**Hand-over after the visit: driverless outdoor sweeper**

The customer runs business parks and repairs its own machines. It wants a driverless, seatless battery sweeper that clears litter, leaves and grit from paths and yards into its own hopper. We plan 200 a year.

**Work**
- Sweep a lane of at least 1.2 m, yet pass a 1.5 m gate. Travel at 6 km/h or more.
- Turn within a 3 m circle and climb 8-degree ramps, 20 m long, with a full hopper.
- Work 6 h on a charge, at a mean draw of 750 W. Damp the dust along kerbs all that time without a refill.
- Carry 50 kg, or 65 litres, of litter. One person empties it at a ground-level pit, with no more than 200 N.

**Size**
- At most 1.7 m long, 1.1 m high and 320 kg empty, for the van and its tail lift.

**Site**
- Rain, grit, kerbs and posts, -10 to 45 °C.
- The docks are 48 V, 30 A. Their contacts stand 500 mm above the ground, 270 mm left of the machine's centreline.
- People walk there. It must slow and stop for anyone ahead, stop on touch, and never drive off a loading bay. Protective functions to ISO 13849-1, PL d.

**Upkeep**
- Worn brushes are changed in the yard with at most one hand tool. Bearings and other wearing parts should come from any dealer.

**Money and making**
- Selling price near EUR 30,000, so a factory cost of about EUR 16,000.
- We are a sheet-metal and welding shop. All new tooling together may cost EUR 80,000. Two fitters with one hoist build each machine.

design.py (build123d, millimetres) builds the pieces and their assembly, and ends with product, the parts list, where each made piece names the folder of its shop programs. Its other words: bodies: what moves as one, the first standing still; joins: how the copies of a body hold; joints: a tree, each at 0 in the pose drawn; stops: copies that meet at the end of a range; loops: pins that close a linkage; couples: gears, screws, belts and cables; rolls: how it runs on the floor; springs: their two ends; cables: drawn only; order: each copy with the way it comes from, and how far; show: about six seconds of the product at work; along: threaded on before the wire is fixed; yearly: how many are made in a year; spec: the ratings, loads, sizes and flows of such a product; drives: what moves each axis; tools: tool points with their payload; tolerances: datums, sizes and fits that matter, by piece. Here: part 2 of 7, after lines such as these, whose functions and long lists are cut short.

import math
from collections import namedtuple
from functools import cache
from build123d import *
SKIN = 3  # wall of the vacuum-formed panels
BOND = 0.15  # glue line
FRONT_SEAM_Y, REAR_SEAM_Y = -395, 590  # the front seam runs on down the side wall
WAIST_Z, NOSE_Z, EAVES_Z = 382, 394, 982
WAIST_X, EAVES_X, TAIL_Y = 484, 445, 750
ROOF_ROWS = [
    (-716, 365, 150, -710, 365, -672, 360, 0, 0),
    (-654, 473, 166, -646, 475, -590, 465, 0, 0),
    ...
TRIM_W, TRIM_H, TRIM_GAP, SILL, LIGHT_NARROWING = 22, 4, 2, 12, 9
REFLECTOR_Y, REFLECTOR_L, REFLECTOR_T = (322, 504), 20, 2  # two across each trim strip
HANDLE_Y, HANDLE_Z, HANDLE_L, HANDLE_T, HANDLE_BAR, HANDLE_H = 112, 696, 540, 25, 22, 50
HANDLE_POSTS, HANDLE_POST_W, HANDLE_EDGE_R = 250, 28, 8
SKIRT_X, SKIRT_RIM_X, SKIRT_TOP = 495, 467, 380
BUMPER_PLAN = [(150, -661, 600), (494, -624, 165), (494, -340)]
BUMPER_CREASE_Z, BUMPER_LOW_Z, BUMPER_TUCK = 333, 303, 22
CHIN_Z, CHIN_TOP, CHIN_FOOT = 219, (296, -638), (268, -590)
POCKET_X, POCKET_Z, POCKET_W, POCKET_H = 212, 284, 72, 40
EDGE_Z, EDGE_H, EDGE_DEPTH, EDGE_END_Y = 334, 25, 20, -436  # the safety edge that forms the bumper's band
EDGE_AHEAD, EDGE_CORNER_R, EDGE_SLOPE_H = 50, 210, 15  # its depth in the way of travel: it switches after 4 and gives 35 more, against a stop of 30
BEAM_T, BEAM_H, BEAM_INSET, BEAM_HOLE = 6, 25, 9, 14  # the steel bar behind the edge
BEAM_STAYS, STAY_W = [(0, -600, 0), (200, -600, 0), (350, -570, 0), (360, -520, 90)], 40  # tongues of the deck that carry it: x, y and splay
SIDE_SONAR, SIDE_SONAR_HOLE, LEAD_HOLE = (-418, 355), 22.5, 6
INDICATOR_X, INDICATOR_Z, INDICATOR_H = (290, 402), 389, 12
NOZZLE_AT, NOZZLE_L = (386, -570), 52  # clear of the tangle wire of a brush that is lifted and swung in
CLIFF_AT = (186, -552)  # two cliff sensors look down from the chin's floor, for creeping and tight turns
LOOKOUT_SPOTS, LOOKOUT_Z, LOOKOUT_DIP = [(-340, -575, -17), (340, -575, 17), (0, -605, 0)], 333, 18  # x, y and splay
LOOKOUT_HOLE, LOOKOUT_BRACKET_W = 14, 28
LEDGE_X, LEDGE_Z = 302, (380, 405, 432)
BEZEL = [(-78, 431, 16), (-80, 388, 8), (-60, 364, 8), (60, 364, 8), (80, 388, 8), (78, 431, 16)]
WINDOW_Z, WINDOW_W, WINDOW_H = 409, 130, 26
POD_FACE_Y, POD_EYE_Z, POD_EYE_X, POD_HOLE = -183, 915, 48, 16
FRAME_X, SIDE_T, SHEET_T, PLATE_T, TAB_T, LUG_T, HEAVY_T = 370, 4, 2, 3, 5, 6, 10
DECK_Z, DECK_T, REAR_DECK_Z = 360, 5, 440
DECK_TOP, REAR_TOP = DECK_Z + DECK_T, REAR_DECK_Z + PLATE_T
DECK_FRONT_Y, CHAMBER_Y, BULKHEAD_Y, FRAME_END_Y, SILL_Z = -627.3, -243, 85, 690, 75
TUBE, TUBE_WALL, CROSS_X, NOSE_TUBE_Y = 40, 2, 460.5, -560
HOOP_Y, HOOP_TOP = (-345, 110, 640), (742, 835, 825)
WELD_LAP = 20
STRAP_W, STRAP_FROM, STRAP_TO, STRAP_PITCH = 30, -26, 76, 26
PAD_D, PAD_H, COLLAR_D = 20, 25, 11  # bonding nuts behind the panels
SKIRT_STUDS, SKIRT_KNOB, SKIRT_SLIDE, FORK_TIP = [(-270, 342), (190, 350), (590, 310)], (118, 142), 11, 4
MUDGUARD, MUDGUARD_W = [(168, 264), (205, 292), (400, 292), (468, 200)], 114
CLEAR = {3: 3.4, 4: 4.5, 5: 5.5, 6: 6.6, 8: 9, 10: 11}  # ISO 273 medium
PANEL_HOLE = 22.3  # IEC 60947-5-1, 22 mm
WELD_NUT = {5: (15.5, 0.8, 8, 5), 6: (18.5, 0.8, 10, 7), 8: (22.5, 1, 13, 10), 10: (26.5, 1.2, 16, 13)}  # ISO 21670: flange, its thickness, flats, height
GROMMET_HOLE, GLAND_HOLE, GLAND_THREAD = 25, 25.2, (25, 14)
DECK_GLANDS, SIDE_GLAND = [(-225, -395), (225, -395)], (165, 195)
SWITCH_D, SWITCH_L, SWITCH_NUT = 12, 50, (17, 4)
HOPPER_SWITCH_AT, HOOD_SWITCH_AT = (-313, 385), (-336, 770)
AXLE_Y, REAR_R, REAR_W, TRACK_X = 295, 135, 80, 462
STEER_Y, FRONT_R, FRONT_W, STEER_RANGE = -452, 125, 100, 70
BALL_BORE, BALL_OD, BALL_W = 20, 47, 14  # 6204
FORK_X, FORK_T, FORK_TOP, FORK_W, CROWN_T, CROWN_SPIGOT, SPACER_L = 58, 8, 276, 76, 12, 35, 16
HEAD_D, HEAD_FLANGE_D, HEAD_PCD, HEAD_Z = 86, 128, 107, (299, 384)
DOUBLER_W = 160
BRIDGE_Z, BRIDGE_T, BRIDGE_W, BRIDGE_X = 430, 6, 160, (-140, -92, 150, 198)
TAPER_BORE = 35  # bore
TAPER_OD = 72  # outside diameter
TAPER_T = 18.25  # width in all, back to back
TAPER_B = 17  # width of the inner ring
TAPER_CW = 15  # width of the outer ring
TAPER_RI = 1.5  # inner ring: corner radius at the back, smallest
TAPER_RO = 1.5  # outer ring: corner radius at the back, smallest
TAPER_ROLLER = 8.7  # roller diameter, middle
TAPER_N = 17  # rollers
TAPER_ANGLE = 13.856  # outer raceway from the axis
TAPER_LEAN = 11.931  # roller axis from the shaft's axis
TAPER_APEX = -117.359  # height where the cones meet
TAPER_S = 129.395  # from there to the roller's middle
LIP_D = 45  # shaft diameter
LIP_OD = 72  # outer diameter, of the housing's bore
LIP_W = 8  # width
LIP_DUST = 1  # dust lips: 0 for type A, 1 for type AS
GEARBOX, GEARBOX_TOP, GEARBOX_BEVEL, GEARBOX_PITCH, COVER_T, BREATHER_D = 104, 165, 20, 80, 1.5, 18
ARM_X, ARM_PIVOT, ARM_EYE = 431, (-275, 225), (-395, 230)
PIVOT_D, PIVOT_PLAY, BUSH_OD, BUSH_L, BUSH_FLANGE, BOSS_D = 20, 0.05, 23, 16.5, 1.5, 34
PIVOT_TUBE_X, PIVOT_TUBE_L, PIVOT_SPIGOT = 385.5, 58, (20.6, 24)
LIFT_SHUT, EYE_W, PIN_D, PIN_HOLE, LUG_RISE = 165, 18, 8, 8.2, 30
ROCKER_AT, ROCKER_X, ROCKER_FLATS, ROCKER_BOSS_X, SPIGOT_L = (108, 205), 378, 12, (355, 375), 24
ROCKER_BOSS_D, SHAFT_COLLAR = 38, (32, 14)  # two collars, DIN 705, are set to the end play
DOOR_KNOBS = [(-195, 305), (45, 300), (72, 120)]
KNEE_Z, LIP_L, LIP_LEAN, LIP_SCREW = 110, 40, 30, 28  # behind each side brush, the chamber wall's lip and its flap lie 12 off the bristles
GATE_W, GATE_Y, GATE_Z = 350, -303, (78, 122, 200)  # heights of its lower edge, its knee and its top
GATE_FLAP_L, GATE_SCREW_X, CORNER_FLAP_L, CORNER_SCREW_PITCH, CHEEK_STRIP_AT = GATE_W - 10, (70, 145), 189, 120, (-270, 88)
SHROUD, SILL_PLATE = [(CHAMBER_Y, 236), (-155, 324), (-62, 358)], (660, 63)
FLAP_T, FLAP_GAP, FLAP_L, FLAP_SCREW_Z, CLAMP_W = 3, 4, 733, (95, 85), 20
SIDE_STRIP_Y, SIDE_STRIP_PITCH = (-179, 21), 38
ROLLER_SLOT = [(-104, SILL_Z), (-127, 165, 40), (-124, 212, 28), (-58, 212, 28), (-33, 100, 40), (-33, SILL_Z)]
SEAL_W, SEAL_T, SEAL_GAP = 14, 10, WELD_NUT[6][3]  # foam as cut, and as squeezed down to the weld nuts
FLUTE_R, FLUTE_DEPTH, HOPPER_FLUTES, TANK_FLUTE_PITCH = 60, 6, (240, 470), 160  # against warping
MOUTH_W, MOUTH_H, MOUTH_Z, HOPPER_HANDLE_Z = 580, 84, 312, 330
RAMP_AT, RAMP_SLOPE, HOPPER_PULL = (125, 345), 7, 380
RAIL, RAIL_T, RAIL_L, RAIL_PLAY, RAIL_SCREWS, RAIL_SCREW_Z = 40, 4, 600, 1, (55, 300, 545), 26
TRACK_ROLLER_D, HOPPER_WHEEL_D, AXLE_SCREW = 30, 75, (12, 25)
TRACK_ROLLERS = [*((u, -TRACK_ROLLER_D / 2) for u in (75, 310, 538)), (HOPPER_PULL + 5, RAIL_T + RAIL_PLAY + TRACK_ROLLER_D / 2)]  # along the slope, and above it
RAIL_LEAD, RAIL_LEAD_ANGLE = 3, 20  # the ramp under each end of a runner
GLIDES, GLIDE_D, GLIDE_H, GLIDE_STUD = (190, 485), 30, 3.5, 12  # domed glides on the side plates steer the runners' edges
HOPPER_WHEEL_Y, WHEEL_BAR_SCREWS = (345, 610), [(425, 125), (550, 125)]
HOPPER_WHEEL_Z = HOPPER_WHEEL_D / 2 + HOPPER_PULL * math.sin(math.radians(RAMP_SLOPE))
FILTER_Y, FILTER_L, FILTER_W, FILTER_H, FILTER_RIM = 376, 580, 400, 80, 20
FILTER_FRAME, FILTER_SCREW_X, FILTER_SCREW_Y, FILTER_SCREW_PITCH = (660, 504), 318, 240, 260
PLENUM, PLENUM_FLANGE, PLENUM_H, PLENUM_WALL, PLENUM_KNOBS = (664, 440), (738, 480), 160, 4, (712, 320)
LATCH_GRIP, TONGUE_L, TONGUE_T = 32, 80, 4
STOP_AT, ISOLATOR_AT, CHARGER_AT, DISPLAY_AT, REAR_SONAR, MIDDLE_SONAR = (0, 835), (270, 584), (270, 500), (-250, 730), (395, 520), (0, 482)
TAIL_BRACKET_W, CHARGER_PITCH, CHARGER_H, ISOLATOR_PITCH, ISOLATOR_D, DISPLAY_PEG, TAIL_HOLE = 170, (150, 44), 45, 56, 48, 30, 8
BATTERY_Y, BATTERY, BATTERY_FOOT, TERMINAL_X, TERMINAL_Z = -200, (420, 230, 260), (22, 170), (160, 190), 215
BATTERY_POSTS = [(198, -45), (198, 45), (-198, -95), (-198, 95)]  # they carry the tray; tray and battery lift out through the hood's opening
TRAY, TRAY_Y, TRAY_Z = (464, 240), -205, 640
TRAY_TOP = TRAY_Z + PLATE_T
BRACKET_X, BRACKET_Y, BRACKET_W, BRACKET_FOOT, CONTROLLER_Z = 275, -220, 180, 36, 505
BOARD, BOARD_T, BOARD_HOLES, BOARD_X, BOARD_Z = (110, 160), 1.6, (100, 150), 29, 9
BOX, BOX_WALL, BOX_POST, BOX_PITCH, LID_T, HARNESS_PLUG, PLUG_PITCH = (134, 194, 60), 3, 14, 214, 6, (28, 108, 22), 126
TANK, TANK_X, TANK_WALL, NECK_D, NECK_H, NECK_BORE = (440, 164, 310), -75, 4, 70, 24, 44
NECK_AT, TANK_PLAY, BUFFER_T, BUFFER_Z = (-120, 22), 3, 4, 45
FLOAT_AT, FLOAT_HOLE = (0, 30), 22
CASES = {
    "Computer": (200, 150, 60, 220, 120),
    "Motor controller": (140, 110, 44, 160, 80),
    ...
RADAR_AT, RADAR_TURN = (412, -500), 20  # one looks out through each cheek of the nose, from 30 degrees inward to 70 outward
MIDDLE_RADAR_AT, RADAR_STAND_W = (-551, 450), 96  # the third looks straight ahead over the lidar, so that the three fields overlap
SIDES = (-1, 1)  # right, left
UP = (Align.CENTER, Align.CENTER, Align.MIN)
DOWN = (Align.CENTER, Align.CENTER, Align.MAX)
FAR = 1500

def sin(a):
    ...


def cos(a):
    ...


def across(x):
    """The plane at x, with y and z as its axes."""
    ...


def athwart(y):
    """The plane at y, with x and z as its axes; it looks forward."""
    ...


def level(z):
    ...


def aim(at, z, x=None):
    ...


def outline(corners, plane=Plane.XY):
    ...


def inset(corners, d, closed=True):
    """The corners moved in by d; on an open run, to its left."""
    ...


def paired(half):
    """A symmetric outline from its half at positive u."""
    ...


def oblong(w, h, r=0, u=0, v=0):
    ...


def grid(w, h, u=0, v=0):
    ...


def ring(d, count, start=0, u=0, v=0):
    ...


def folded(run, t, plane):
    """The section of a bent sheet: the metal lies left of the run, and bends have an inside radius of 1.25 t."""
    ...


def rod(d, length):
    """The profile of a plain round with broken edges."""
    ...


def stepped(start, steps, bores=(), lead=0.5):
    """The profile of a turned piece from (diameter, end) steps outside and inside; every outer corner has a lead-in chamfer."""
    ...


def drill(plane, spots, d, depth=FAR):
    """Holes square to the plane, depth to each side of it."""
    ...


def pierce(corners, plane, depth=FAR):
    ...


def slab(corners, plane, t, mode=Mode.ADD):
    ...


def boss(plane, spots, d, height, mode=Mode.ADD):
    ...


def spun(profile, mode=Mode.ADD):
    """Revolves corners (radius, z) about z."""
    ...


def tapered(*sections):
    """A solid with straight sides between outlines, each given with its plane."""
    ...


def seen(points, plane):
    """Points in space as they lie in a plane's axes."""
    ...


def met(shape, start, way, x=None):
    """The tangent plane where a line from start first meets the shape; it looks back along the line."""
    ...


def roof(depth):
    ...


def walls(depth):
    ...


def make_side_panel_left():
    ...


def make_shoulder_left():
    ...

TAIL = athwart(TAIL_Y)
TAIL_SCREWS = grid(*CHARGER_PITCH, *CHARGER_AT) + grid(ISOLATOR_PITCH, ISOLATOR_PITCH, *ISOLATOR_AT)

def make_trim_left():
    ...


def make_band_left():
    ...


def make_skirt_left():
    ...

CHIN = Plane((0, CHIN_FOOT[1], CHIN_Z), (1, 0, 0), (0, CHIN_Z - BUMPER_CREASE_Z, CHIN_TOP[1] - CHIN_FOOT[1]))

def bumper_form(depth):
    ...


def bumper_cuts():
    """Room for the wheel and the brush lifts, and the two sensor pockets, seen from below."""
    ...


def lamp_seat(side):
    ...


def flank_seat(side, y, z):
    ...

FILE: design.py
@cache
def indicator_seat(side):
    return met(bumper_form(0), (side * (INDICATOR_X[0] + LEAD_HOLE), -FAR, INDICATOR_Z - 3), (0, 1, 0))


def edge_seat():
    return flank_seat(1, EDGE_END_Y - 24, EDGE_Z + EDGE_H / 2)


def hanging(side, spot, z):
    """A seat that looks down."""
    return Plane((side * spot[0], spot[1], z), (1, 0, 0), (0, 0, -1))


LOOKOUTS = [Pos(x, y, LOOKOUT_Z) * Rot(0, 0, splay) * Rot(90 + LOOKOUT_DIP, 0, 0) for x, y, splay in LOOKOUT_SPOTS]  # z along the beam


def bumper_holes():
    holes = [(edge_seat(), LEAD_HOLE)]
    holes += [(met(bumper_form(0), Plane(place).offset(200).origin, -Plane(place).z_dir), LOOKOUT_HOLE) for place in LOOKOUTS]
    for side in SIDES:
        holes += [(lamp_seat(side), 10), (indicator_seat(side), LEAD_HOLE), (flank_seat(side, *SIDE_SONAR), SIDE_SONAR_HOLE)]
        holes += [(hanging(side, NOZZLE_AT, BUMPER_LOW_Z), SWITCH_D + 0.3), (hanging(side, CLIFF_AT, CHIN_Z), SWITCH_D + 0.3)]
    return holes


@cache
def make_bumper():
    with BuildPart() as bumper:
        add(bumper_form(0))
        split(bisect_by=level(NOSE_Z), keep=Keep.BOTTOM)
        split(bisect_by=athwart(FRONT_SEAM_Y))
        add(bumper_form(SKIN), mode=Mode.SUBTRACT)
        for cut in bumper_cuts():
            pierce(cut, Plane.XY)
        for seat, d in bumper_holes():
            drill(seat, [(0, 0)], d, 6)
    return bumper.part


def make_safety_edge():
    """Hollow switching bumper to ISO 13856-3, with a sloping underside; its hollow and its contact strip are left out"""
    foot, more = inset(paired(BUMPER_PLAN), -EDGE_DEPTH), EDGE_AHEAD - EDGE_DEPTH
    (x0, y0, r), (x1, y1, _), end = foot[:3]
    nose = paired([(x0, y0 - more, r), (x1, y1 - more, EDGE_CORNER_R), end])
    with BuildPart() as edge:
        slab(nose, level(EDGE_Z + EDGE_SLOPE_H), EDGE_H - EDGE_SLOPE_H)
        fillet([e for e in edge.faces().sort_by(Axis.Z)[-1].edges() if e.center().Y < BUMPER_PLAN[2][1]], 8)
        add(tapered((inset(foot, EDGE_DEPTH / 2), level(EDGE_Z)), (nose, level(EDGE_Z + EDGE_SLOPE_H))))
        split(bisect_by=athwart(EDGE_END_Y))
        add(bumper_form(-BOND), mode=Mode.SUBTRACT)
    return edge.part


def ledge_form(depth):
    low, edge, high = LEDGE_Z
    steps = inset([(140, high), (75, high), (9, edge + 4), (0, edge), (-3.1, edge - 6), (-3.8, low - 15)], depth, False)
    plan = paired([*BUMPER_PLAN[:2], (BUMPER_PLAN[2][0], -262)])
    return tapered(*((inset(plan, d), level(z)) for d, z, _ in steps[1:]))


def ledge_cut():
    """The ledge's inner edge, which follows the nose."""
    return paired([(150, -653, 600), (463.5, -619, 163), (482.4, -440, 580), (484, -340)])


@cache
def make_ledge_left():
    with BuildPart() as ledge:
        add(ledge_form(0))
        split(bisect_by=level(LEDGE_Z[0]))
        split(bisect_by=athwart(FRONT_SEAM_Y))
        split(bisect_by=across(LEDGE_X))
        add(ledge_form(SKIN), mode=Mode.SUBTRACT)
        pierce(ledge_cut(), Plane.XY)
    return ledge.part


@cache
def make_indicator_left():
    """A white lens along the corner cap's front edge."""
    start, end = INDICATOR_X
    with BuildPart() as lens:
        slab(oblong(end - start, INDICATOR_H, 3, (start + end) / 2, INDICATOR_Z), athwart(NOSE_TUBE_Y), 120)
        add(ledge_form(-2.5), mode=Mode.INTERSECT)
        add(ledge_form(-BOND), mode=Mode.SUBTRACT)
    return lens.part


BEZEL_FACE = athwart(BUMPER_PLAN[0][1] - 4)


@cache
def make_bezel():
    with BuildPart() as bezel:
        slab(BEZEL, BEZEL_FACE, -22)
        chamfer(bezel.faces().sort_by(Axis.Y)[0].edges(), 2)
        add(walls(-2 * BOND), mode=Mode.SUBTRACT)
        add(bumper_form(-BOND).split(level(NOSE_Z + 0.3), Keep.BOTTOM), mode=Mode.SUBTRACT)
        slab(oblong(WINDOW_W + 8, WINDOW_H + 4, 12, 0, WINDOW_Z + 3), BEZEL_FACE, -7, Mode.SUBTRACT)
        pierce(oblong(WINDOW_W, WINDOW_H - 4, 8, 0, WINDOW_Z + 3), BEZEL_FACE)
        slab(paired([(57, 369, 6), (73, 390, 3)]), BEZEL_FACE, -1.5, Mode.SUBTRACT)
    return bezel.part


def mirrored(left):
    with BuildPart() as right:
        mirror(left, Plane.YZ)
    return right.part


def make_side_panel_right():
    return mirrored(make_side_panel_left())


def make_shoulder_right():
    return mirrored(make_shoulder_left())


@cache
def make_reflector():
    with BuildPart() as reflector:
        slab(oblong(TRIM_W - 1, REFLECTOR_L, 2), Plane.XY, REFLECTOR_T)
        fillet(reflector.faces().sort_by(Axis.Z)[-1].edges(), REFLECTOR_T / 2)
    return reflector.part


def reflector_seats(side):
    return [met(roof(-TRIM_H), (side * ROOF_ROWS[7][2], y, FAR), (0, 0, -1)).offset(BOND / 2) for y in REFLECTOR_Y]


def make_trim_right():
    return mirrored(make_trim_left())


def make_band_right():
    return mirrored(make_band_left())


def make_skirt_right():
    return mirrored(make_skirt_left())


def make_ledge_right():
    return mirrored(make_ledge_left())


def make_indicator_right():
    return mirrored(make_indicator_left())


def handle_corners():
    under, post = HANDLE_H - HANDLE_BAR, HANDLE_POSTS / 2
    return paired([(post - HANDLE_POST_W / 2, under, 9), (post - HANDLE_POST_W / 2, 0), (post + HANDLE_POST_W / 2, 0), (post + HANDLE_POST_W / 2, under, 9), (HANDLE_L / 2, under, 10), (HANDLE_L / 2, HANDLE_H, 10)])


def make_handle():
    """Its feet stand on z = 0."""
    with BuildPart() as handle:
        slab(handle_corners(), athwart(HANDLE_T / 2), HANDLE_T)
        fillet([e for f in handle.faces().filter_by(Axis.Y) for e in f.edges() if e.center().Z > 1], HANDLE_EDGE_R)
        drill(Plane.XY, paired([(HANDLE_POSTS / 2, 0)]), 6, 16)
    return handle.part


def make_window():
    with BuildPart() as pane:
        slab(oblong(WINDOW_W + 7, WINDOW_H + 3, 11.5, 0, WINDOW_Z + 3), BEZEL_FACE.offset(-7), 3)
    return pane.part


def make_pocket():
    """Cup behind the chin, in the chin's axes; its floor stands upright for the ultrasonic head."""
    with BuildPart() as cup:
        slab(oblong(POCKET_W + 4, POCKET_H + 2, 8), POCKET_FLOOR.offset(-2), 40)
        split(bisect_by=level(-SKIN - BOND), keep=Keep.BOTTOM)
        slab(oblong(POCKET_W + 8, POCKET_H + 16, 8, 0, -7), level(-SKIN - BOND), -2)
        slab(oblong(POCKET_W, POCKET_H - 2, 6), POCKET_FLOOR, 50, Mode.SUBTRACT)
        drill(POCKET_FLOOR, [(0, 0)], PANEL_HOLE)
    return cup.part


POCKET_FLOOR = Plane((0, -9, -20), (1, 0, 0), (0, -CHIN.y_dir.Y, CHIN.y_dir.Z))


def make_lamp(length, height, depth):
    with BuildPart() as lamp:
        slab(oblong(length, height, height * 0.4), Plane.XY, depth)
        fillet(lamp.faces().sort_by(Axis.Z)[-1].edges(), 1.5)
    return lamp.part


def make_camera():
    with BuildPart() as camera:
        slab(oblong(164, 34, 15), level(BOND), 11)
        fillet(camera.faces().sort_by(Axis.Z)[-1].edges(), 3)
        boss(level(1), [(0, 0)], POD_HOLE - 1, -9)
        boss(level(10), [(0, 0)], 22, 4)
        boss(level(12), [(0, 0)], 15, 4, Mode.SUBTRACT)
    return camera.part


# ---------------------------------------------------------------- standard parts

HEADS = {"ISO4762": {3: (5.5, 3, 2.5), 5: (8.5, 5, 4), 6: (10, 6, 5), 8: (13, 8, 6), 10: (16, 10, 8)}, "ISO7380": {5: (9.5, 2.75, 3), 6: (10.5, 3.3, 4), 8: (14, 4.4, 5), 10: (17.5, 5.5, 6)}}
SCREWS = {  # all go in with medium thread lock; those that pass through plastic, with a dry locking patch
    "Axle bolt": "ISO4762 M10x45", "Wheel bolt": "ISO4762 M10x20", "Fork screw": "ISO4762 M10x20", "Pivot screw": "ISO4762 M10x20",
    "Head screw": "ISO4762 M8x25", "Bridge screw": "ISO4762 M8x25", "Battery screw": "ISO4762 M8x20", "Hub screw": "ISO4762 M8x16",
    "Motor screw": "ISO4762 M6x16", "Deck screw": "ISO4762 M6x16", "Housing screw": "ISO7380 M6x12", "Shaft screw": "ISO4762 M6x12", "Shaker screw": "ISO4762 M6x12",
    "Gearbox screw": "ISO7380 M6x16", "Brush screw": "ISO7380 M6x20", "Handle screw": "ISO7380 M6x25", "Fan screw": "ISO7380 M6x25",
    "Flap screw": "ISO7380 M6x16", "Panel screw": "ISO7380 M6x12", "Hopper screw": "ISO7380 M6x20", "Guard screw": "ISO4762 M6x70", "Swing screw": "ISO7380 M10x20",
    "Hatch screw": "ISO7380 M6x25", "Cover screw": "ISO7380 M5x10", "Case screw": "ISO7380 M5x12", "Board screw": "ISO4762 M3x6",
}


def socket(z, key, depth):
    slab(ring(key / cos(30), 6), level(z), -depth, Mode.SUBTRACT)


@cache
def make_screw(name):
    standard, size = SCREWS[name].split(" M")
    d, length = map(int, size.split("x"))
    head, height, key = HEADS[standard][d]
    crown = [(head / 2, height * 0.15), (head * 0.42, height * 0.6), (key * 0.62, height)] if standard == "ISO7380" else [(head / 2, height)]
    with BuildPart() as screw:
        spun([(0, -length), (d / 2, -length), (d / 2, 0), (head / 2, 0), *crown, (0, height)])
        socket(height, key, height * 0.6)
    return screw.part


@cache
def make_shoulder_screw(length):
    """ISO 7379, 8 mm shoulder with an M6 end."""
    with BuildPart() as screw:
        spun(stepped(-length - 11, [(6, -length), (PIN_D, 0), (13, 5.5)], lead=0))
        socket(5.5, 4, 3.3)
    return screw.part


@cache
def make_axle_screw():
    """ISO 7379, 12 mm shoulder with an M10 end; the shoulder seats on z = 0."""
    d, length = AXLE_SCREW
    with BuildPart() as screw:
        spun(stepped(-16, [(10, 0), (d, length), (18, length + 9)], lead=0))
        socket(length + 9, 6, 5)
    return screw.part


@cache
def make_small_wheel(d):
    with BuildPart() as wheel:
        spun(stepped(0.25, [(d, AXLE_SCREW[1] - 0.25)], [(AXLE_SCREW[0] + 0.2, AXLE_SCREW[1] - 0.25)], 1))
    return wheel.part


@cache
def make_skirt_stud():
    """DIN 923, M6; the shoulder seats on z = 0."""
    with BuildPart() as stud:
        spun(stepped(-9, [(6, 0), (PIN_D, PLATE_T + 0.2), (13, PLATE_T + 3.3)], lead=0))
        slab(oblong(14, 1.6), level(PLATE_T + 3.3), -1.6, Mode.SUBTRACT)
    return stud.part


@cache
def make_thumb_screw():
    """DIN 653, M6 x 12."""
    with BuildPart() as screw:
        spun(stepped(-12, [(6, 0), (24, 5)], lead=0))
    return screw.part


@cache
def make_nut(d, flats, height):
    with BuildPart() as nut:
        slab(ring(flats / cos(30), 6), Plane.XY, height)
        drill(Plane.XY, [(0, 0)], d)
    return nut.part


@cache
def make_ring(bore, outside, width):
    """Washers and plain tubes."""
    with BuildPart() as part:
        Cylinder(outside / 2, width, align=UP)
        drill(Plane.XY, [(0, 0)], bore)
    return part.part


def ball_row(play):
    """The balls are drawn as one ring, between the two seals"""
    land, top, side = 14.3 + play, 20.7 + play, 3 - play
    return [(land, 0), (land, side), (top, side, 3.5 + play), (top, BALL_W - side, 3.5 + play), (land, BALL_W - side), (land, BALL_W)]


@cache
def make_ball_inner_ring():
    with BuildPart() as inner:
        spun([(BALL_BORE / 2, 0), *ball_row(0), (BALL_BORE / 2, BALL_W)])
    return inner.part


@cache
def make_ball_outer_ring():
    with BuildPart() as outer:
        spun([(BALL_OD / 2, 0), *ball_row(0.1), (BALL_OD / 2, BALL_W)])
    return outer.part


@cache
def make_bush():
    with BuildPart() as bush:
        spun(stepped(BUSH_FLANGE - BUSH_L, [(BUSH_OD, 0), (30, BUSH_FLANGE)], [(PIVOT_D, BUSH_FLANGE)], 0))
    return bush.part


@cache
def make_shaft_collar():
    outside, width = SHAFT_COLLAR
    with BuildPart() as collar:
        Cylinder(outside / 2, width)
        drill(Plane.XY, [(0, 0)], PIVOT_D)
        drill(across(outside / 2), [(0, 0)], 6, 8)
    return collar.part


@cache
def make_set_screw(d=6, length=8):
    """ISO 4026."""
    with BuildPart() as screw:
        spun([(0, -length), (0.4 * d, -length), (d / 2, 0.1 * d - length), (d / 2, 0), (0, 0)])
        socket(0, d / 2, d / 2 + 0.1)
    return screw.part


@cache
def make_key(w, h, length):
    """DIN 6885 A, along z, with its floor on x = 0."""
    with BuildPart() as key:
        slab(oblong(w, length, w / 2), across(0), h)
    return key.part


def keyseat(shaft, w, depth, length, z):
    slab(oblong(w, length, w / 2, 0, z), across(shaft / 2 - depth), shaft, Mode.SUBTRACT)


def keyway(bore, w, depth):
    pierce(oblong(bore / 2 + depth, w, 0, (bore / 2 + depth) / 2), Plane.XY)


@cache
def make_bonding_nut():
    """Its pad is bonded to a panel at z = 0."""
    with BuildPart() as nut:
        spun(stepped(-PAD_H, [(COLLAR_D, -1.5), (PAD_D, 0)], lead=0))
        drill(level(-PAD_H), [(0, 0)], 6, 18)
    return nut.part


@cache
def make_weld_nut(d):
    flange, t, flats, height = WELD_NUT[d]
    with BuildPart() as nut:
        Cylinder(flange / 2, t, align=UP)
        slab(ring(flats / cos(30), 6), Plane.XY, height)
        drill(Plane.XY, [(0, 0)], d)
    return nut.part


@cache
def make_star_knob(d):
    """DIN 6336."""
    lobes, height, hub, neck, stud = {6: (32, 21, 12, 10, 16), 8: (40, 26, 14, 13, 20), 10: (50, 34, 18, 17, 20)}[d]
    with BuildPart() as knob:
        spun(stepped(-stud, [(d, 0), (hub, neck), (lobes, height)], lead=0))
        drill(level(height), ring(1.1 * lobes, 6), 0.36 * lobes, height - neck)
    return knob.part


@cache
def make_grommet(hole, panel, bore):
    with BuildPart() as grommet:
        spun(stepped(-panel - 2, [(hole + 2, -panel), (hole, 0), (hole + 6, 2)], [(bore, 2)], 0.6))
    return grommet.part


@cache
def make_gland():
    """The rubber insert that grips the leads is left out"""
    d, length = GLAND_THREAD
    with BuildPart() as gland:
        spun(stepped(-length, [(d, 0), (29, 30)], [(17, 30)], 0))
        slab(ring(30 / cos(30), 6), Plane.XY, 7)
        drill(Plane.XY, [(0, 0)], 17)
    return gland.part


@cache
def make_proximity_switch():
    """IEC 60947-5-2, M12 x 1; its face is at z = 0."""
    with BuildPart() as switch:
        Cylinder(SWITCH_D / 2, SWITCH_L, align=DOWN)
    return switch.part


@cache
def make_bearing_spacer():
    """Takes a screw's pull from inner ring to inner ring, or to the fork's leg, past the balls."""
    with BuildPart() as spacer:
        spun(stepped(0, [(26, SPACER_L)], [(BALL_BORE + 0.2, SPACER_L)], 0.3))
    return spacer.part


def make_taper_outer_ring():
    slope = math.tan(math.radians(TAPER_ANGLE))
    with BuildPart() as ring:
        Cylinder(TAPER_OD / 2, TAPER_CW, align=(Align.CENTER, Align.CENTER, Align.MIN))
        fillet(ring.edges().filter_by(GeomType.CIRCLE).sort_by(Axis.Z)[0], TAPER_RO)
        Cone(0.04 - TAPER_APEX * slope, 0.04 + (TAPER_CW - TAPER_APEX) * slope, TAPER_CW, align=(Align.CENTER, Align.CENTER, Align.MIN), mode=Mode.SUBTRACT)
    return ring.part


def make_taper_inner_ring():
    half = math.radians(TAPER_ANGLE - TAPER_LEAN)  # the roller's own taper
    slope = math.tan(math.radians(TAPER_LEAN) - half)
    long = 0.68 * TAPER_B
    low, high = TAPER_T - 0.87 * TAPER_B, TAPER_T - 0.19 * TAPER_B  # the raceway lies between two ribs
    r_low, r_high = (low - TAPER_APEX) * slope + 0.05, (high - TAPER_APEX) * slope + 0.05
    cage = (TAPER_BORE + TAPER_OD) / 4 + 0.2 * TAPER_ROLLER
    flare = 0.41 * TAPER_B * math.tan(math.radians(TAPER_LEAN))
    with BuildPart() as ring:
        with Locations((0, 0, (low + high) / 2)):
            Cone(cage - flare, cage + flare, 0.82 * TAPER_B)
            Cone(cage - flare - 0.12 * TAPER_ROLLER, cage + flare - 0.12 * TAPER_ROLLER, 0.82 * TAPER_B, mode=Mode.SUBTRACT)
        with Locations(*[Rot(0, 0, 360 * k / TAPER_N) * Pos(0, 0, TAPER_APEX) * Rot(0, TAPER_LEAN, 0) * Pos(0, 0, TAPER_S) for k in range(TAPER_N)]):
            Cone((TAPER_S - long / 2) * math.tan(half), (TAPER_S + long / 2) * math.tan(half), long)
        with BuildSketch(Plane.XZ):
            Polygon((TAPER_BORE / 2, TAPER_T - TAPER_B), (r_low + 0.12 * TAPER_ROLLER, TAPER_T - TAPER_B), (r_low + 0.12 * TAPER_ROLLER, low), (r_low, low), (r_high, high),
                    (r_high + 0.35 * TAPER_ROLLER, high), (r_high + 0.35 * TAPER_ROLLER, TAPER_T), (TAPER_BORE / 2, TAPER_T), align=None)
        revolve(axis=Axis.Z)
        fillet(ring.edges().filter_by(GeomType.CIRCLE).group_by(Axis.Z)[-1].sort_by(SortBy.RADIUS)[0], TAPER_RI)
    return ring.part


def make_lip_seal():
    r, h, w = LIP_D / 2, (LIP_OD - LIP_D) / 2, LIP_W  # h is the room between shaft and housing
    ring = [(0.93, 0), (1, 0.1), (1, 0.9), (0.93, 1), (0.76, 1), (0.72, 0.95), (0.72, 0.28)]
    # the lip touches the shaft at 0.72 of the width: steep (45 deg) on the oil side, shallow (25 deg) on the air side
    lip = [(0.3, 0.28), (0.25, 0.42), (0.3, 0.56), (0.3, 0.76), (0.36, 0.8), (0.36, 0.88), (0.3, 0.95), (0.23, 0.95), (0, 0.72), (0.205, 0.28), (0.22, 0)]
    with BuildPart() as seal:
        with BuildSketch(Plane.XZ):
            with BuildLine():
                Polyline(*[(r + a * h, b * w) for a, b in ring], *[(r + a * w, b * w) for a, b in lip], close=True)
            make_face()
            with Locations((r + 0.34 * w, 0.66 * w)):
                Circle(0.07 * w)  # the garter spring, in its groove, a little to the air side of the edge
            if LIP_DUST:
                with BuildLine():
                    Polyline(*[(r + a * w, b * w) for a, b in [(0.25, 0.02), (0.25, 0.2), (0, 0.1), (0, 0.04)]], close=True)
                make_face()
        revolve(axis=Axis.Z)
    return seal.part


def panel_stem(length):
    """The M22 x 1.5 neck of a panel-mounted part."""
    boss(Plane.XY, [(0, 0)], 22, -length)


@cache
def make_stop_button():
    with BuildPart() as button:
        spun([(0, 0), (15, 0), (15, 11), (9, 11), (9, 20), (20, 22), (20, 39, 8), (0, 39)])
        panel_stem(16)
        slab(oblong(14, 14), level(-16), -30)
    return button.part


def make_isolator():
    with BuildPart() as switch:
        slab(oblong(ISOLATOR_PITCH + 14, ISOLATOR_PITCH + 14, 6), Plane.XY, 4)
        boss(level(-36), [(0, 0)], ISOLATOR_D, 50)
        slab(oblong(12, 54, 5), level(14), 18)
        drill(Plane.XY, grid(ISOLATOR_PITCH, ISOLATOR_PITCH), CLEAR[5])
    return switch.part


def make_charging_contacts():
    """Its bars stand out further than all else on the tail."""
    with BuildPart() as block:
        slab(oblong(CHARGER_PITCH[0] + 16, 70, 8), Plane.XY, 4)
        slab(oblong(130, 70, 8), Plane.XY, CHARGER_H - 3)
        for v in (-18, 18):
            slab(oblong(110, 18, 3, 0, v), level(CHARGER_H - 3), 3)
        panel_stem(24)
        drill(Plane.XY, grid(*CHARGER_PITCH), CLEAR[5])
    return block.part


def make_display():
    with BuildPart() as display:
        slab(oblong(164, 112, 10), Plane.XY, 16)
        slab(oblong(140, 88, 2), level(15), 2, Mode.SUBTRACT)
        boss(Plane.XY, [(0, DISPLAY_PEG)], TAIL_HOLE - 0.4, -6)  # keeps it from turning
        panel_stem(24)
    return display.part


@cache
def make_sonar():
    with BuildPart() as head:
        spun(rod(28, 4))
        boss(level(3), [(0, 0)], 16, 2, Mode.SUBTRACT)
        panel_stem(20)
    return head.part


@cache
def make_latch_body():
    with BuildPart() as body:
        slab(oblong(88, 72, 14), Plane.XY, 3)
        panel_stem(LATCH_GRIP - 0.2)
        revolve(outline(oblong(8, 4, 0, 20, 3), Plane.XZ), Axis.Z, 110, mode=Mode.SUBTRACT)  # the grip's dog stops at each end
        drill(Plane.XY, [(0, 0)], 12.1)
    return body.part


@cache
def make_latch_grip():
    with BuildPart() as grip:
        add(tapered((oblong(74, 58, 12), level(3.2)), (oblong(62, 46, 9), level(18))))
        fillet(grip.faces().sort_by(Axis.Z)[-1].edges(), 4)
        boss(level(4), [(0, 0)], 12, -4 - LATCH_GRIP)
        slab(oblong(8, 8), level(-LATCH_GRIP), -TONGUE_T)
        revolve(outline(oblong(7, 3, 0, 20, 2.8), Plane.XZ), Axis.Z, 20)
    return grip.part


@cache
def make_latch_tongue():
    with BuildPart() as tongue:
        slab(oblong(TONGUE_L + 10, 20, 8, TONGUE_L / 2 - 5), level(-LATCH_GRIP), -TONGUE_T)
        pierce(oblong(8, 8), Plane.XY)
    return tongue.part


def case_holes(name):
    u, v = CASES[name][3:]
    return grid(u, v) if v else paired([(u / 2, 0)])


def plug_y(name):
    return (CASES[name][1] / 2 - 9) * (1 if name in ("Lidar", "Safety radar") else -1)


@cache
def make_case(name):
    """A bought box on its fixing flange, with its plug on top."""
    length, width, height, pitch, _ = CASES[name]
    with BuildPart() as case:
        slab(oblong(pitch + 16, width, 5), Plane.XY, 4)
        slab(oblong(length, width, 6), level(4), height - 4)
        if name in ("Computer", "Motor controller", "Motor driver", "Converter"):
            fins = int(length / 28)
            extrude([outline(oblong(7, width + 2, 0, 14 * k), level(height)) for k in range(1 - fins, fins)], 8, both=True, mode=Mode.SUBTRACT)
        if name == "Lidar":
            slab(oblong(96, 30, 6, 0, WINDOW_Z - DECK_TOP), athwart(-width / 2), 2)
        slab(oblong(length * 0.7, 14, 3, 0, plug_y(name)), level(4), height)
        if name == "Fuse box":
            slab(oblong(length * 0.7, 14, 3, 0, -plug_y(name)), level(4), height)
        drill(Plane.XY, case_holes(name), CLEAR[5])
    return case.part


CASE_PLACES = {
    "Computer": [Pos(-115, TRAY_Y, TRAY_TOP) * Rot(0, 0, -90)],
    "Safety relay": [Pos(165, BATTERY_Y - 82, TRAY_TOP)],
    "Fuse box": [Pos(165, BATTERY_Y, TRAY_TOP)],
    "Contactor": [Pos(165, BATTERY_Y + 82, TRAY_TOP) * Rot(0, 0, 180)],
    "Motor controller": [aim((s * (BRACKET_X + PLATE_T), BRACKET_Y, CONTROLLER_Z), (s, 0, 0), (0, -s, 0)) for s in SIDES],
    "Motor driver": [Pos(-288, -452, DECK_TOP) * Rot(0, 0, 90), Pos(288, -452, DECK_TOP) * Rot(0, 0, -90), Pos(-182, -470, DECK_TOP) * Rot(0, 0, -90)],
    "Converter": [Pos(254, -40, DECK_TOP) * Rot(0, 0, 180)],
    "Water pump": [Pos(254, 45, DECK_TOP) * Rot(0, 0, 180)],
    "Lidar": [Pos(0, -611, DECK_TOP)],
    "Horn": [Pos(-125, -603, DECK_TOP) * Rot(0, 0, 180)],
    "Safety radar": [Pos(s * RADAR_AT[0], RADAR_AT[1], DECK_TOP + TUBE + TAB_T) * Rot(0, 0, s * RADAR_TURN) for s in SIDES] + [Pos(0, *MIDDLE_RADAR_AT)],
}


def case_screws(*names):
    return [place * Pos(*hole, 4) for name in names for place in CASE_PLACES[name] for hole in case_holes(name)]


def spots_of(places, plane):
    return seen([place.position for place in places], plane)


TRAY_CASES, DECK_CASES = ("Computer", "Safety relay", "Fuse box", "Contactor"), ("Motor driver", "Converter", "Water pump", "Lidar", "Horn")
BATTERY_HOLES = grid(BATTERY[0] + BATTERY_FOOT[0], BATTERY_FOOT[1] - 30, 0, BATTERY_Y)
TRAY_HOLES = [(x, BATTERY_Y + y) for x, y in BATTERY_POSTS]
BRACKET_HOLES = grid(2 * (BRACKET_X - 22), BRACKET_W - 40, 0, BRACKET_Y)
TANK_STRAP_Y = -34
TANK_HOLES = [(TANK_X + s * (TANK[0] / 2 + 22), TANK_STRAP_Y) for s in SIDES]
BRIDGE_HOLES = [(x, STEER_Y + v) for x in (BRIDGE_X[0] + 14, BRIDGE_X[3] - 14) for v in (-32, 32)]
BOARD_SCREWS = grid(*BOARD_HOLES) + paired([(BOARD_HOLES[0] / 2, 0)])
BOX_SCREWS, LID_SCREWS = [(0, s * BOX_PITCH / 2) for s in SIDES], grid(BOX[0] - BOX_POST, BOX[1] - BOX_POST)
PLUG_SCREWS = [(0, s * PLUG_PITCH / 2) for s in SIDES]


def make_battery():
    length, width, height = BATTERY
    with BuildPart() as battery:
        slab(oblong(length + 2 * BATTERY_FOOT[0], BATTERY_FOOT[1], 6), Plane.XY, 5)
        slab(oblong(length, width, 10), level(5), height - 5)
        boss(athwart(width / 2), [(x, TERMINAL_Z) for x in TERMINAL_X], 20, -10)
        boss(level(height), BATTERY_POSTS, 20, TRAY_Z - DECK_TOP - height)
        drill(level(TRAY_Z - DECK_TOP), BATTERY_POSTS, 6, 15)
        slab(oblong(length + 2 * BATTERY_FOOT[0], 110, 10), level(height - 30), 12)  # a grip at each end
        drill(Plane.XY, [(x, y - BATTERY_Y) for x, y in BATTERY_HOLES], CLEAR[8], 6)
    return battery.part


def make_tray():
    with BuildPart() as tray:
        slab(oblong(*TRAY, 6, 0, TRAY_Y), level(TRAY_Z), PLATE_T)
        drill(Plane.XY, TRAY_HOLES, CLEAR[6])
        drill(Plane.XY, spots_of(case_screws(*TRAY_CASES), Plane.XY) + [(BOARD_X + u, TRAY_Y + v) for u, v in BOX_SCREWS], CLEAR[5])
    return tray.part


@cache
def make_controller_bracket():
    height = CONTROLLER_Z - DECK_TOP
    with BuildPart() as bracket:
        extrude(folded([(-BRACKET_FOOT, 0), (PLATE_T, 0), (PLATE_T, height + 55)], PLATE_T, athwart(0)), BRACKET_W / 2, both=True)
        drill(Plane.XY, [(x - BRACKET_X, y - BRACKET_Y) for x, y in BRACKET_HOLES if x > 0], CLEAR[6], 5)
        drill(across(0), [(u, height + v) for u, v in case_holes("Motor controller")], CLEAR[5])
    return bracket.part


def make_board_box():
    width, length, height = BOX
    with BuildPart() as box:
        slab(oblong(width, length, 5), Plane.XY, height)
        slab(oblong(60, BOX_PITCH + 16, 5), Plane.XY, 4)
        slab(oblong(width - 2 * BOX_WALL, length - 2 * BOX_POST), level(BOX_WALL), height, Mode.SUBTRACT)
        slab(oblong(width - 2 * BOX_POST, length - 2 * BOX_WALL), level(BOX_WALL), height, Mode.SUBTRACT)
        boss(Plane.XY, BOARD_SCREWS, 6, BOARD_Z)
        drill(level(BOARD_Z), BOARD_SCREWS, 3, 6)
        drill(level(height), LID_SCREWS, 5, 10)
        drill(Plane.XY, BOX_SCREWS, CLEAR[5])
    return box.part


def make_box_lid():
    """Its moulded-in gasket is left out"""
    with BuildPart() as lid:
        slab(oblong(*BOX[:2], 5), Plane.XY, LID_T)
        pierce(oblong(HARNESS_PLUG[0] + 1, HARNESS_PLUG[1] + 1, 4), Plane.XY)
        drill(Plane.XY, LID_SCREWS, CLEAR[5])
        drill(Plane.XY, PLUG_SCREWS, 5)
    return lid.part


def make_harness_plug():
    width, length, height = HARNESS_PLUG
    with BuildPart() as body:
        slab(oblong(width + 10, PLUG_PITCH + 14, 5), Plane.XY, 4)
        slab(oblong(width, length, 4), level(-LID_T), height + LID_T)
        drill(Plane.XY, PLUG_SCREWS, CLEAR[5])
    return body.part


@cache
def make_radar_shelf():
    """It is turned over for the right side."""
    with BuildPart() as shelf:
        slab([(345, -562, 5), (385, -562, 8), (462, -496, 5), (453, -470, 5), (345, -470, 5)], level(-TAB_T / 2), TAB_T)
        drill(Plane.XY, spots_of(case_screws("Safety radar")[2:4], Plane.XY), 5)
    return shelf.part


def make_radar_stand():
    (y, z), foot = MIDDLE_RADAR_AT, NOSE_TUBE_Y - 10
    with BuildPart() as stand:
        extrude(folded([(foot, DECK_TOP + TUBE), (foot, z - TAB_T), (y + 15, z - TAB_T)], TAB_T, across(0)), RADAR_STAND_W / 2, both=True)
        drill(Plane.XY, spots_of(case_screws("Safety radar")[4:], Plane.XY), 5)
    return stand.part

def make_tail_bracket():
    """Leads the dock's push and the isolator's torque into the rear cross tube."""
    x, face, top = CHARGER_AT[0], TAIL_Y - SKIN, ISOLATOR_AT[1] + ISOLATOR_PITCH / 2 + 10
    with BuildPart() as bracket:
        extrude(folded([(HOOP_Y[2] + TUBE / 2, REAR_TOP), (face, REAR_TOP), (face, top)], TAB_T, across(x)), TAIL_BRACKET_W / 2, both=True)
        for side in SIDES:
            pierce(oblong(90, 160, 10, x + side * TAIL_BRACKET_W / 2, top), TAIL, 10)
        drill(TAIL, [CHARGER_AT], GROMMET_HOLE, 10)
        drill(TAIL, [ISOLATOR_AT], ISOLATOR_D + 2, 10)
        drill(TAIL, TAIL_SCREWS, 5, 10)
    return bracket.part


def make_board():
    with BuildPart() as board:
        slab(oblong(*BOARD), Plane.XY, BOARD_T)
        drill(Plane.XY, BOARD_SCREWS, 3.2)
    return board.part


def tank_form(depth):
    length, width, height = TANK
    with BuildPart() as form:
        slab(oblong(length - 2 * depth, width - 2 * depth), level(depth), height - 2 * depth)
        fillet(form.edges(), 12 - depth)
        boss(level(height - 20), [NECK_AT], NECK_D - 2 * depth, 20 + NECK_H - depth)
        neck = form.edges().filter_by(lambda e: e.is_closed and e.length > NECK_D).sort_by(Axis.Z)
        fillet(neck[-1], 8 - depth)
        fillet(neck[0], 5 + depth)
        drill(Plane.XY, grid(TANK_FLUTE_PITCH, width + 2 * (FLUTE_R - FLUTE_DEPTH)), 2 * (FLUTE_R + depth))
    return form.part


def make_tank():
    with BuildPart() as tank:
        add(tank_form(0))
        add(tank_form(TANK_WALL), mode=Mode.SUBTRACT)
        drill(level(TANK[2] + NECK_H), [NECK_AT], NECK_BORE, 10)
        drill(level(TANK[2]), [FLOAT_AT], FLOAT_HOLE, 10)
    return tank.part


def make_tank_cap():
    with BuildPart() as cap:
        bore = NECK_BORE / 2
        spun([(4.5, -14), (bore - 1, -14), (bore + 0.8, -TANK_WALL - 2), (bore, -TANK_WALL - 0.5), (bore, 0), (30, 0), (30, 12, 2), (4.5, 12)])  # its bead snaps under the neck
    return cap.part


def make_float_switch():
    """Its rubber plug snaps into the tank's top, and its float hangs just off the floor."""
    bore, low = FLOAT_HOLE / 2, 12 - TANK[2]
    with BuildPart() as switch:
        spun([(0, low), (9, low), (9, low + 24), (4, low + 24), (4, -12), (bore - 1, -12), (bore + 0.8, -TANK_WALL - 2), (bore, -TANK_WALL - 0.5), (bore, 0), (16, 0), (16, 6), (0, 6)])
    return switch.part


def make_tank_strap():
    half = TANK[0] / 2 + TANK_PLAY
    with BuildPart() as strap:
        extrude(folded(paired([(-half - 30, 0), (-half, 0), (-half, TANK[2] + SEAL_GAP)]), PLATE_T, athwart(0)), 15, both=True)
        drill(Plane.XY, [(x - TANK_X, 0) for x, _ in TANK_HOLES], CLEAR[6], 5)
    return strap.part


@cache
def make_tank_pad(length, t):
    with BuildPart() as pad:
        slab(oblong(length, 30), Plane.XY, t)
    return pad.part


# ---------------------------------------------------------------- frame


RAMP = Pos(0, *RAMP_AT) * Rot(-RAMP_SLOPE, 0, 0)  # the underside of the hopper's runners
TRACK_SPOTS = seen([(RAMP * Pos(0, *spot)).position for spot in TRACK_ROLLERS], Plane.YZ)
GLIDE_SPOTS = seen([(RAMP * Pos(0, u, RAIL_T / 2)).position for u in GLIDES], Plane.YZ)
LIP_FLAP = Pos(0, CHAMBER_Y, KNEE_Z) * Rot(LIP_LEAN, 0, 0) * Pos(0, -SHEET_T, -LIP_SCREW - FLAP_SCREW_Z[0])
FRONT_FLAP, REAR_FLAP = Pos(0, GATE_Y - SHEET_T, 0), Pos(0, BULKHEAD_Y + PLATE_T, 0) * Rot(0, 0, 180)
CORNER_FLAPS = [LIP_FLAP * Pos(s * (FLAP_L - CORNER_FLAP_L) / 2, 0, 0) for s in SIDES]
GATE_HOLES, CORNER_HOLES = paired([(x, FLAP_SCREW_Z[0]) for x in GATE_SCREW_X]), paired([(CORNER_SCREW_PITCH / 2, FLAP_SCREW_Z[0])])
CHEEK_HOLES = [(CHEEK_STRIP_AT[0] + s * SIDE_STRIP_PITCH / 2, CHEEK_STRIP_AT[1]) for s in SIDES]
FLAP_HOLES = [((FLAP_L - 40) * (k / 3 - 0.5), FLAP_SCREW_Z[0]) for k in range(4)]
SIDE_FLAP_HOLES = [(y + s * SIDE_STRIP_PITCH / 2, FLAP_SCREW_Z[1]) for y in SIDE_STRIP_Y for s in SIDES]


def make_side_plate(door):
    """The right plate has the roller's doorway, the left one only a slot."""
    doorway = [(-232, SILL_Z), (-232, 235, 20), (-175, 292, 20), (5, 292, 20), (60, 235, 20), (60, SILL_Z)] if door else ROLLER_SLOT
    notch = [(AXLE_Y - 29, SILL_Z), (AXLE_Y - 29, REAR_R + 29, 20), (AXLE_Y + 29, REAR_R + 29, 20), (AXLE_Y + 29, SILL_Z)]
    top = [(FRAME_END_Y, 260, 20), (FRAME_END_Y, REAR_TOP), (BULKHEAD_Y, REAR_TOP), (BULKHEAD_Y, DECK_TOP + 25, 8), (-320, DECK_TOP + 25), (-320, 300, 20), (-300, 210, 14), (CHAMBER_Y - 16, 190, 14)]
    with BuildPart() as plate:
        slab([(CHAMBER_Y - 8, SILL_Z + 16, 5), (CHAMBER_Y + 5, SILL_Z, 3), *doorway, *notch, (560, SILL_Z, 10), *top], across(0), SIDE_T)
        drill(across(0), [ROCKER_AT], BOSS_D + 0.3)
        drill(across(0), [ARM_PIVOT], PIVOT_SPIGOT[0] + 0.4)
        drill(across(0), TRACK_SPOTS, 10.2)
        drill(across(0), GLIDE_SPOTS, CLEAR[6])
        if door:
            drill(across(0), DOOR_KNOBS, CLEAR[6])
            drill(across(0), [SIDE_GLAND], GLAND_HOLE)
        else:
            drill(across(0), SIDE_FLAP_HOLES, CLEAR[6])
    return plate.part


def make_roller_door():
    """Skirt, idler arm and door each come off by hand knobs; the roller then slides out."""
    with BuildPart() as door:
        slab([(-250, SILL_Z, 24), *ROLLER_SLOT, (86, SILL_Z, 6), (86, 320, 12), (-250, 320, 12)], across(0), SHEET_T)
        drill(across(0), DOOR_KNOBS + SIDE_FLAP_HOLES, CLEAR[6])
    return door.part


@cache
def make_skirt_bracket():
    """A stud of the skirt slides forward into its fork; the bracket that takes the knob is turned fork down."""
    reach = SKIRT_X - SKIN - PAD_H - FRAME_X - SIDE_T
    with BuildPart() as bracket:
        extrude(folded([(FORK_TIP, 0), (-26, 0), (-26, -reach)], PLATE_T, athwart(0)), STRAP_W / 2, both=True)
        pierce(oblong(30, PIN_D + 0.4, PIN_D / 2, 15 - PIN_HOLE / 2), Plane.XY, 5)
    return bracket.part


@cache
def make_mudguard():
    with BuildPart() as guard:
        extrude(folded(MUDGUARD, COVER_T, across(0)), MUDGUARD_W / 2, both=True)
    return guard.part


def beam_corners():
    """The bumper beam's centre line, in plan."""
    kink, corner, (x, *_) = inset(paired(BUMPER_PLAN), BEAM_INSET)[:3]
    return paired([(x, EDGE_END_Y - 4), corner, kink])


def beam_holes():
    """Seats on the beam's outer face: the bumper's front bonding nuts and the edge's lead pass through it."""
    (flank, _), _, (_, front, _) = beam_corners()[:3]
    nut, wire = bumper_seats()[0].pads[1].origin.X, edge_seat().origin.Y
    return [seat for s in SIDES for seat in (Plane((s * nut, 0, front - BEAM_T / 2), z_dir=(0, 0, -1)), Plane((s * (flank + BEAM_T / 2), 0, wire), z_dir=(s, 0, 0)))]


def make_bumper_beam():
    """Flat bar 2 behind the bumper's shell, which takes the safety edge's push into the deck; its plan lies in XZ."""
    line = beam_corners()
    with BuildPart() as beam:
        extrude(outline(inset(line, BEAM_T / 2, False) + inset(line, -BEAM_T / 2, False)[::-1], Plane.XZ), BEAM_H / 2, both=True)
        for seat in beam_holes():
            drill(seat, [(0, 0)], BEAM_HOLE, 2 * BEAM_T)
    return beam.part


@cache
def make_cliff_bracket():
    """Its flange lies under the deck, its leg square to the sensor's beam; the sensor's face is at the origin."""
    back = -SWITCH_NUT[1] - PLATE_T
    top = (DECK_Z - LOOKOUT_Z + back * sin(LOOKOUT_DIP)) / cos(LOOKOUT_DIP)
    run = [(-LOOKOUT_BRACKET_W / 2, back), (top, back), (top + WELD_LAP * sin(LOOKOUT_DIP), back + WELD_LAP * cos(LOOKOUT_DIP))]
    with BuildPart() as bracket:
        extrude(folded(run, PLATE_T, across(0)), LOOKOUT_BRACKET_W / 2, both=True)
        drill(Plane.XY, [(0, 0)], SWITCH_D + 0.3)
    return bracket.part


def make_deck():
    with BuildPart() as deck:
        slab(paired([(170, DECK_FRONT_Y), (FRAME_X, NOSE_TUBE_Y - 26, 6), (FRAME_X, BULKHEAD_Y)]), Plane.XY, DECK_T)
        for x, y, splay in BEAM_STAYS:
            for side in SIDES:
                slab(oblong(STAY_W, 140, 0, 0, -70), Plane(Pos(side * x, y, 0) * Rot(0, 0, side * splay)), DECK_T)
        slab([*beam_corners(), *paired([(BEAM_INSET - BUMPER_PLAN[2][0], FRAME_END_Y)])], Plane.XY, DECK_T, Mode.INTERSECT)
        drill(Plane.XY, [(0, STEER_Y)], HEAD_D + 0.3)
        drill(Plane.XY, ring(HEAD_PCD, 4, 45, 0, STEER_Y), CLEAR[8])
        drill(Plane.XY, DECK_GLANDS, GLAND_HOLE)
        drill(Plane.XY, BRIDGE_HOLES + BATTERY_HOLES, CLEAR[8])
        drill(Plane.XY, BRACKET_HOLES + TANK_HOLES, CLEAR[6])
        drill(Plane.XY, spots_of(case_screws(*DECK_CASES), Plane.XY), 5)
    return deck.part


def make_doubler():
    """Carries the steering head's moment from a kerb into the nose tube and the front cross tube."""
    with BuildPart() as plate:
        slab(oblong(DOUBLER_W, NOSE_RAIL_L, 4, 0, (NOSE_TUBE_Y + HOOP_Y[0]) / 2), Plane.XY, HEAVY_T)
        drill(Plane.XY, [(0, STEER_Y)], HEAD_D + 1)
        drill(Plane.XY, ring(HEAD_PCD, 4, 45, 0, STEER_Y), CLEAR[8] + 1)
    return plate.part


def dust_opening(grow=0):
    return inset(oblong(FILTER_L - 2 * FILTER_RIM, FILTER_W - 2 * FILTER_RIM, 10, 0, FILTER_Y), -grow)


def mouth(grow=0):
    return inset(oblong(MOUTH_W, MOUTH_H, 12, 0, MOUTH_Z), -grow)


SHAKER_HOLES = grid(2 * FILTER_SCREW_X, 90, 0, FILTER_Y)
FILTER_HOLES = paired([(FILTER_SCREW_X, FILTER_Y)]) + [(k * FILTER_SCREW_PITCH, FILTER_Y + FILTER_SCREW_Y) for k in (-1, 0, 1)]
PLENUM_HOLES = grid(*PLENUM_KNOBS, 0, FILTER_Y)


def make_rear_deck():
    with BuildPart() as deck:
        slab(paired([(FRAME_X, BULKHEAD_Y), (FRAME_X, FRAME_END_Y)]), Plane.XY, PLATE_T)
        pierce(oblong(FILTER_L + 1.6, FILTER_W + 1.6, 2, 0, FILTER_Y), Plane.XY)
        drill(Plane.XY, PLENUM_HOLES + SHAKER_HOLES + FILTER_HOLES, CLEAR[6])
    return deck.part


def make_bulkhead():
    with BuildPart() as wall:
        slab(paired([(FRAME_X, SILL_Z), (FRAME_X, REAR_DECK_Z)]), athwart(0), -PLATE_T)
        pierce(mouth(), athwart(0))
        drill(athwart(0), FLAP_HOLES, CLEAR[6])
        drill(athwart(0), [HOPPER_SWITCH_AT], SWITCH_D + 0.3)
    return wall.part


def make_chamber_wall():
    """The shroud: it follows the bristles round, and turns the litter over the roller to the hopper's mouth."""
    lip = (CHAMBER_Y + LIP_L * sin(LIP_LEAN), KNEE_Z - LIP_L * cos(LIP_LEAN))
    with BuildPart() as wall:
        extrude(folded([lip, (CHAMBER_Y, KNEE_Z), *SHROUD], SHEET_T, across(0)), FRAME_X, both=True)
        pierce(oblong(GATE_W, 2 * GATE_Z[2], 2), athwart(0))
        for place in CORNER_FLAPS:
            drill(Plane(place * athwart(0).location), CORNER_HOLES, CLEAR[6], 5)
    return wall.part


def make_gate_hood():
    """Its slope leads what the roller throws forward up into the shroud."""
    low, knee, top = GATE_Z
    with BuildPart() as hood:
        extrude(folded([(GATE_Y, low), (GATE_Y, knee), (CHAMBER_Y - SHEET_T, top), (CHAMBER_Y - SHEET_T, top + WELD_LAP)], SHEET_T, across(0)), GATE_W / 2, both=True)
        drill(athwart(GATE_Y), GATE_HOLES, CLEAR[6], 5)
    return hood.part


@cache
def make_gate_cheek():
    (low, knee, top), front = GATE_Z, GATE_Y - SHEET_T - 3
    wall = inset([(CHAMBER_Y + (KNEE_Z - low - 1) * sin(LIP_LEAN) / cos(LIP_LEAN), low + 1), (CHAMBER_Y, KNEE_Z), (CHAMBER_Y, top + 9)], SHEET_T, False)
    with BuildPart() as cheek:
        slab([(front, low, 3), *wall, (front, knee + 2, 6)], across(-SHEET_T / 2), SHEET_T)
        drill(across(0), CHEEK_HOLES, CLEAR[6])
    return cheek.part


def make_sill_plate():
    """Bridges the gap from the bristles to the mouth."""
    with BuildPart() as plate:
        slab(oblong(*SILL_PLATE, 2, 0, -SILL_PLATE[1] / 2), Plane.XY, -SHEET_T)
    return plate.part


@cache
def make_box_tube(length):
    with BuildPart() as tube:
        slab(oblong(TUBE, TUBE, 2 * TUBE_WALL), across(-length / 2), length)
        pierce(oblong(TUBE - 2 * TUBE_WALL, TUBE - 2 * TUBE_WALL, TUBE_WALL), across(0))
    return tube.part


MAIN_RAIL_L, NOSE_RAIL_L = BULKHEAD_Y - HOOP_Y[0] - TUBE / 2, HOOP_Y[0] - NOSE_TUBE_Y - TUBE


def make_hopper_rail():
    """Along x; its level leg points to +y."""
    with BuildPart() as rail:
        slab([(0, 0), (RAIL, 0), (RAIL, RAIL_T), (RAIL_T, RAIL_T), (RAIL_T, RAIL), (0, RAIL)], across(-RAIL_L / 2), RAIL_L)
        drill(athwart(0), [(RAIL_L / 2 - u, RAIL_SCREW_Z) for u in RAIL_SCREWS], CLEAR[6])
        run = RAIL_LEAD * cos(RAIL_LEAD_ANGLE) / sin(RAIL_LEAD_ANGLE)
        for end in SIDES:
            pierce([(end * (RAIL_L / 2 - run), 0), (end * RAIL_L / 2, 0), (end * RAIL_L / 2, RAIL_LEAD)], athwart(0))
    return rail.part


@cache
def make_glide():
    with BuildPart() as glide:
        spun([(0, -GLIDE_STUD), (3, -GLIDE_STUD), (3, 0), (GLIDE_D / 2, 0), (GLIDE_D / 2, 0.5), (GLIDE_D / 5, GLIDE_H, 10), (0, GLIDE_H)])
    return glide.part


@cache
def make_wheel_bar():
    (front, rear), low, ((a, z), (b, _)) = HOPPER_WHEEL_Y, HOPPER_WHEEL_Z - 17, WHEEL_BAR_SCREWS
    with BuildPart() as bar:
        slab([(front - 17, low, 12), (rear + 17, low, 12), (rear + 17, low + 32, 12), (b + 10, z + 14, 12), (a - 10, z + 14, 12), (front - 17, low + 32, 12)], across(-SIDE_T / 2), SIDE_T)
        drill(across(0), [(y, HOPPER_WHEEL_Z) for y in HOPPER_WHEEL_Y], 10.2)
        drill(across(0), WHEEL_BAR_SCREWS, CLEAR[6])
    return bar.part
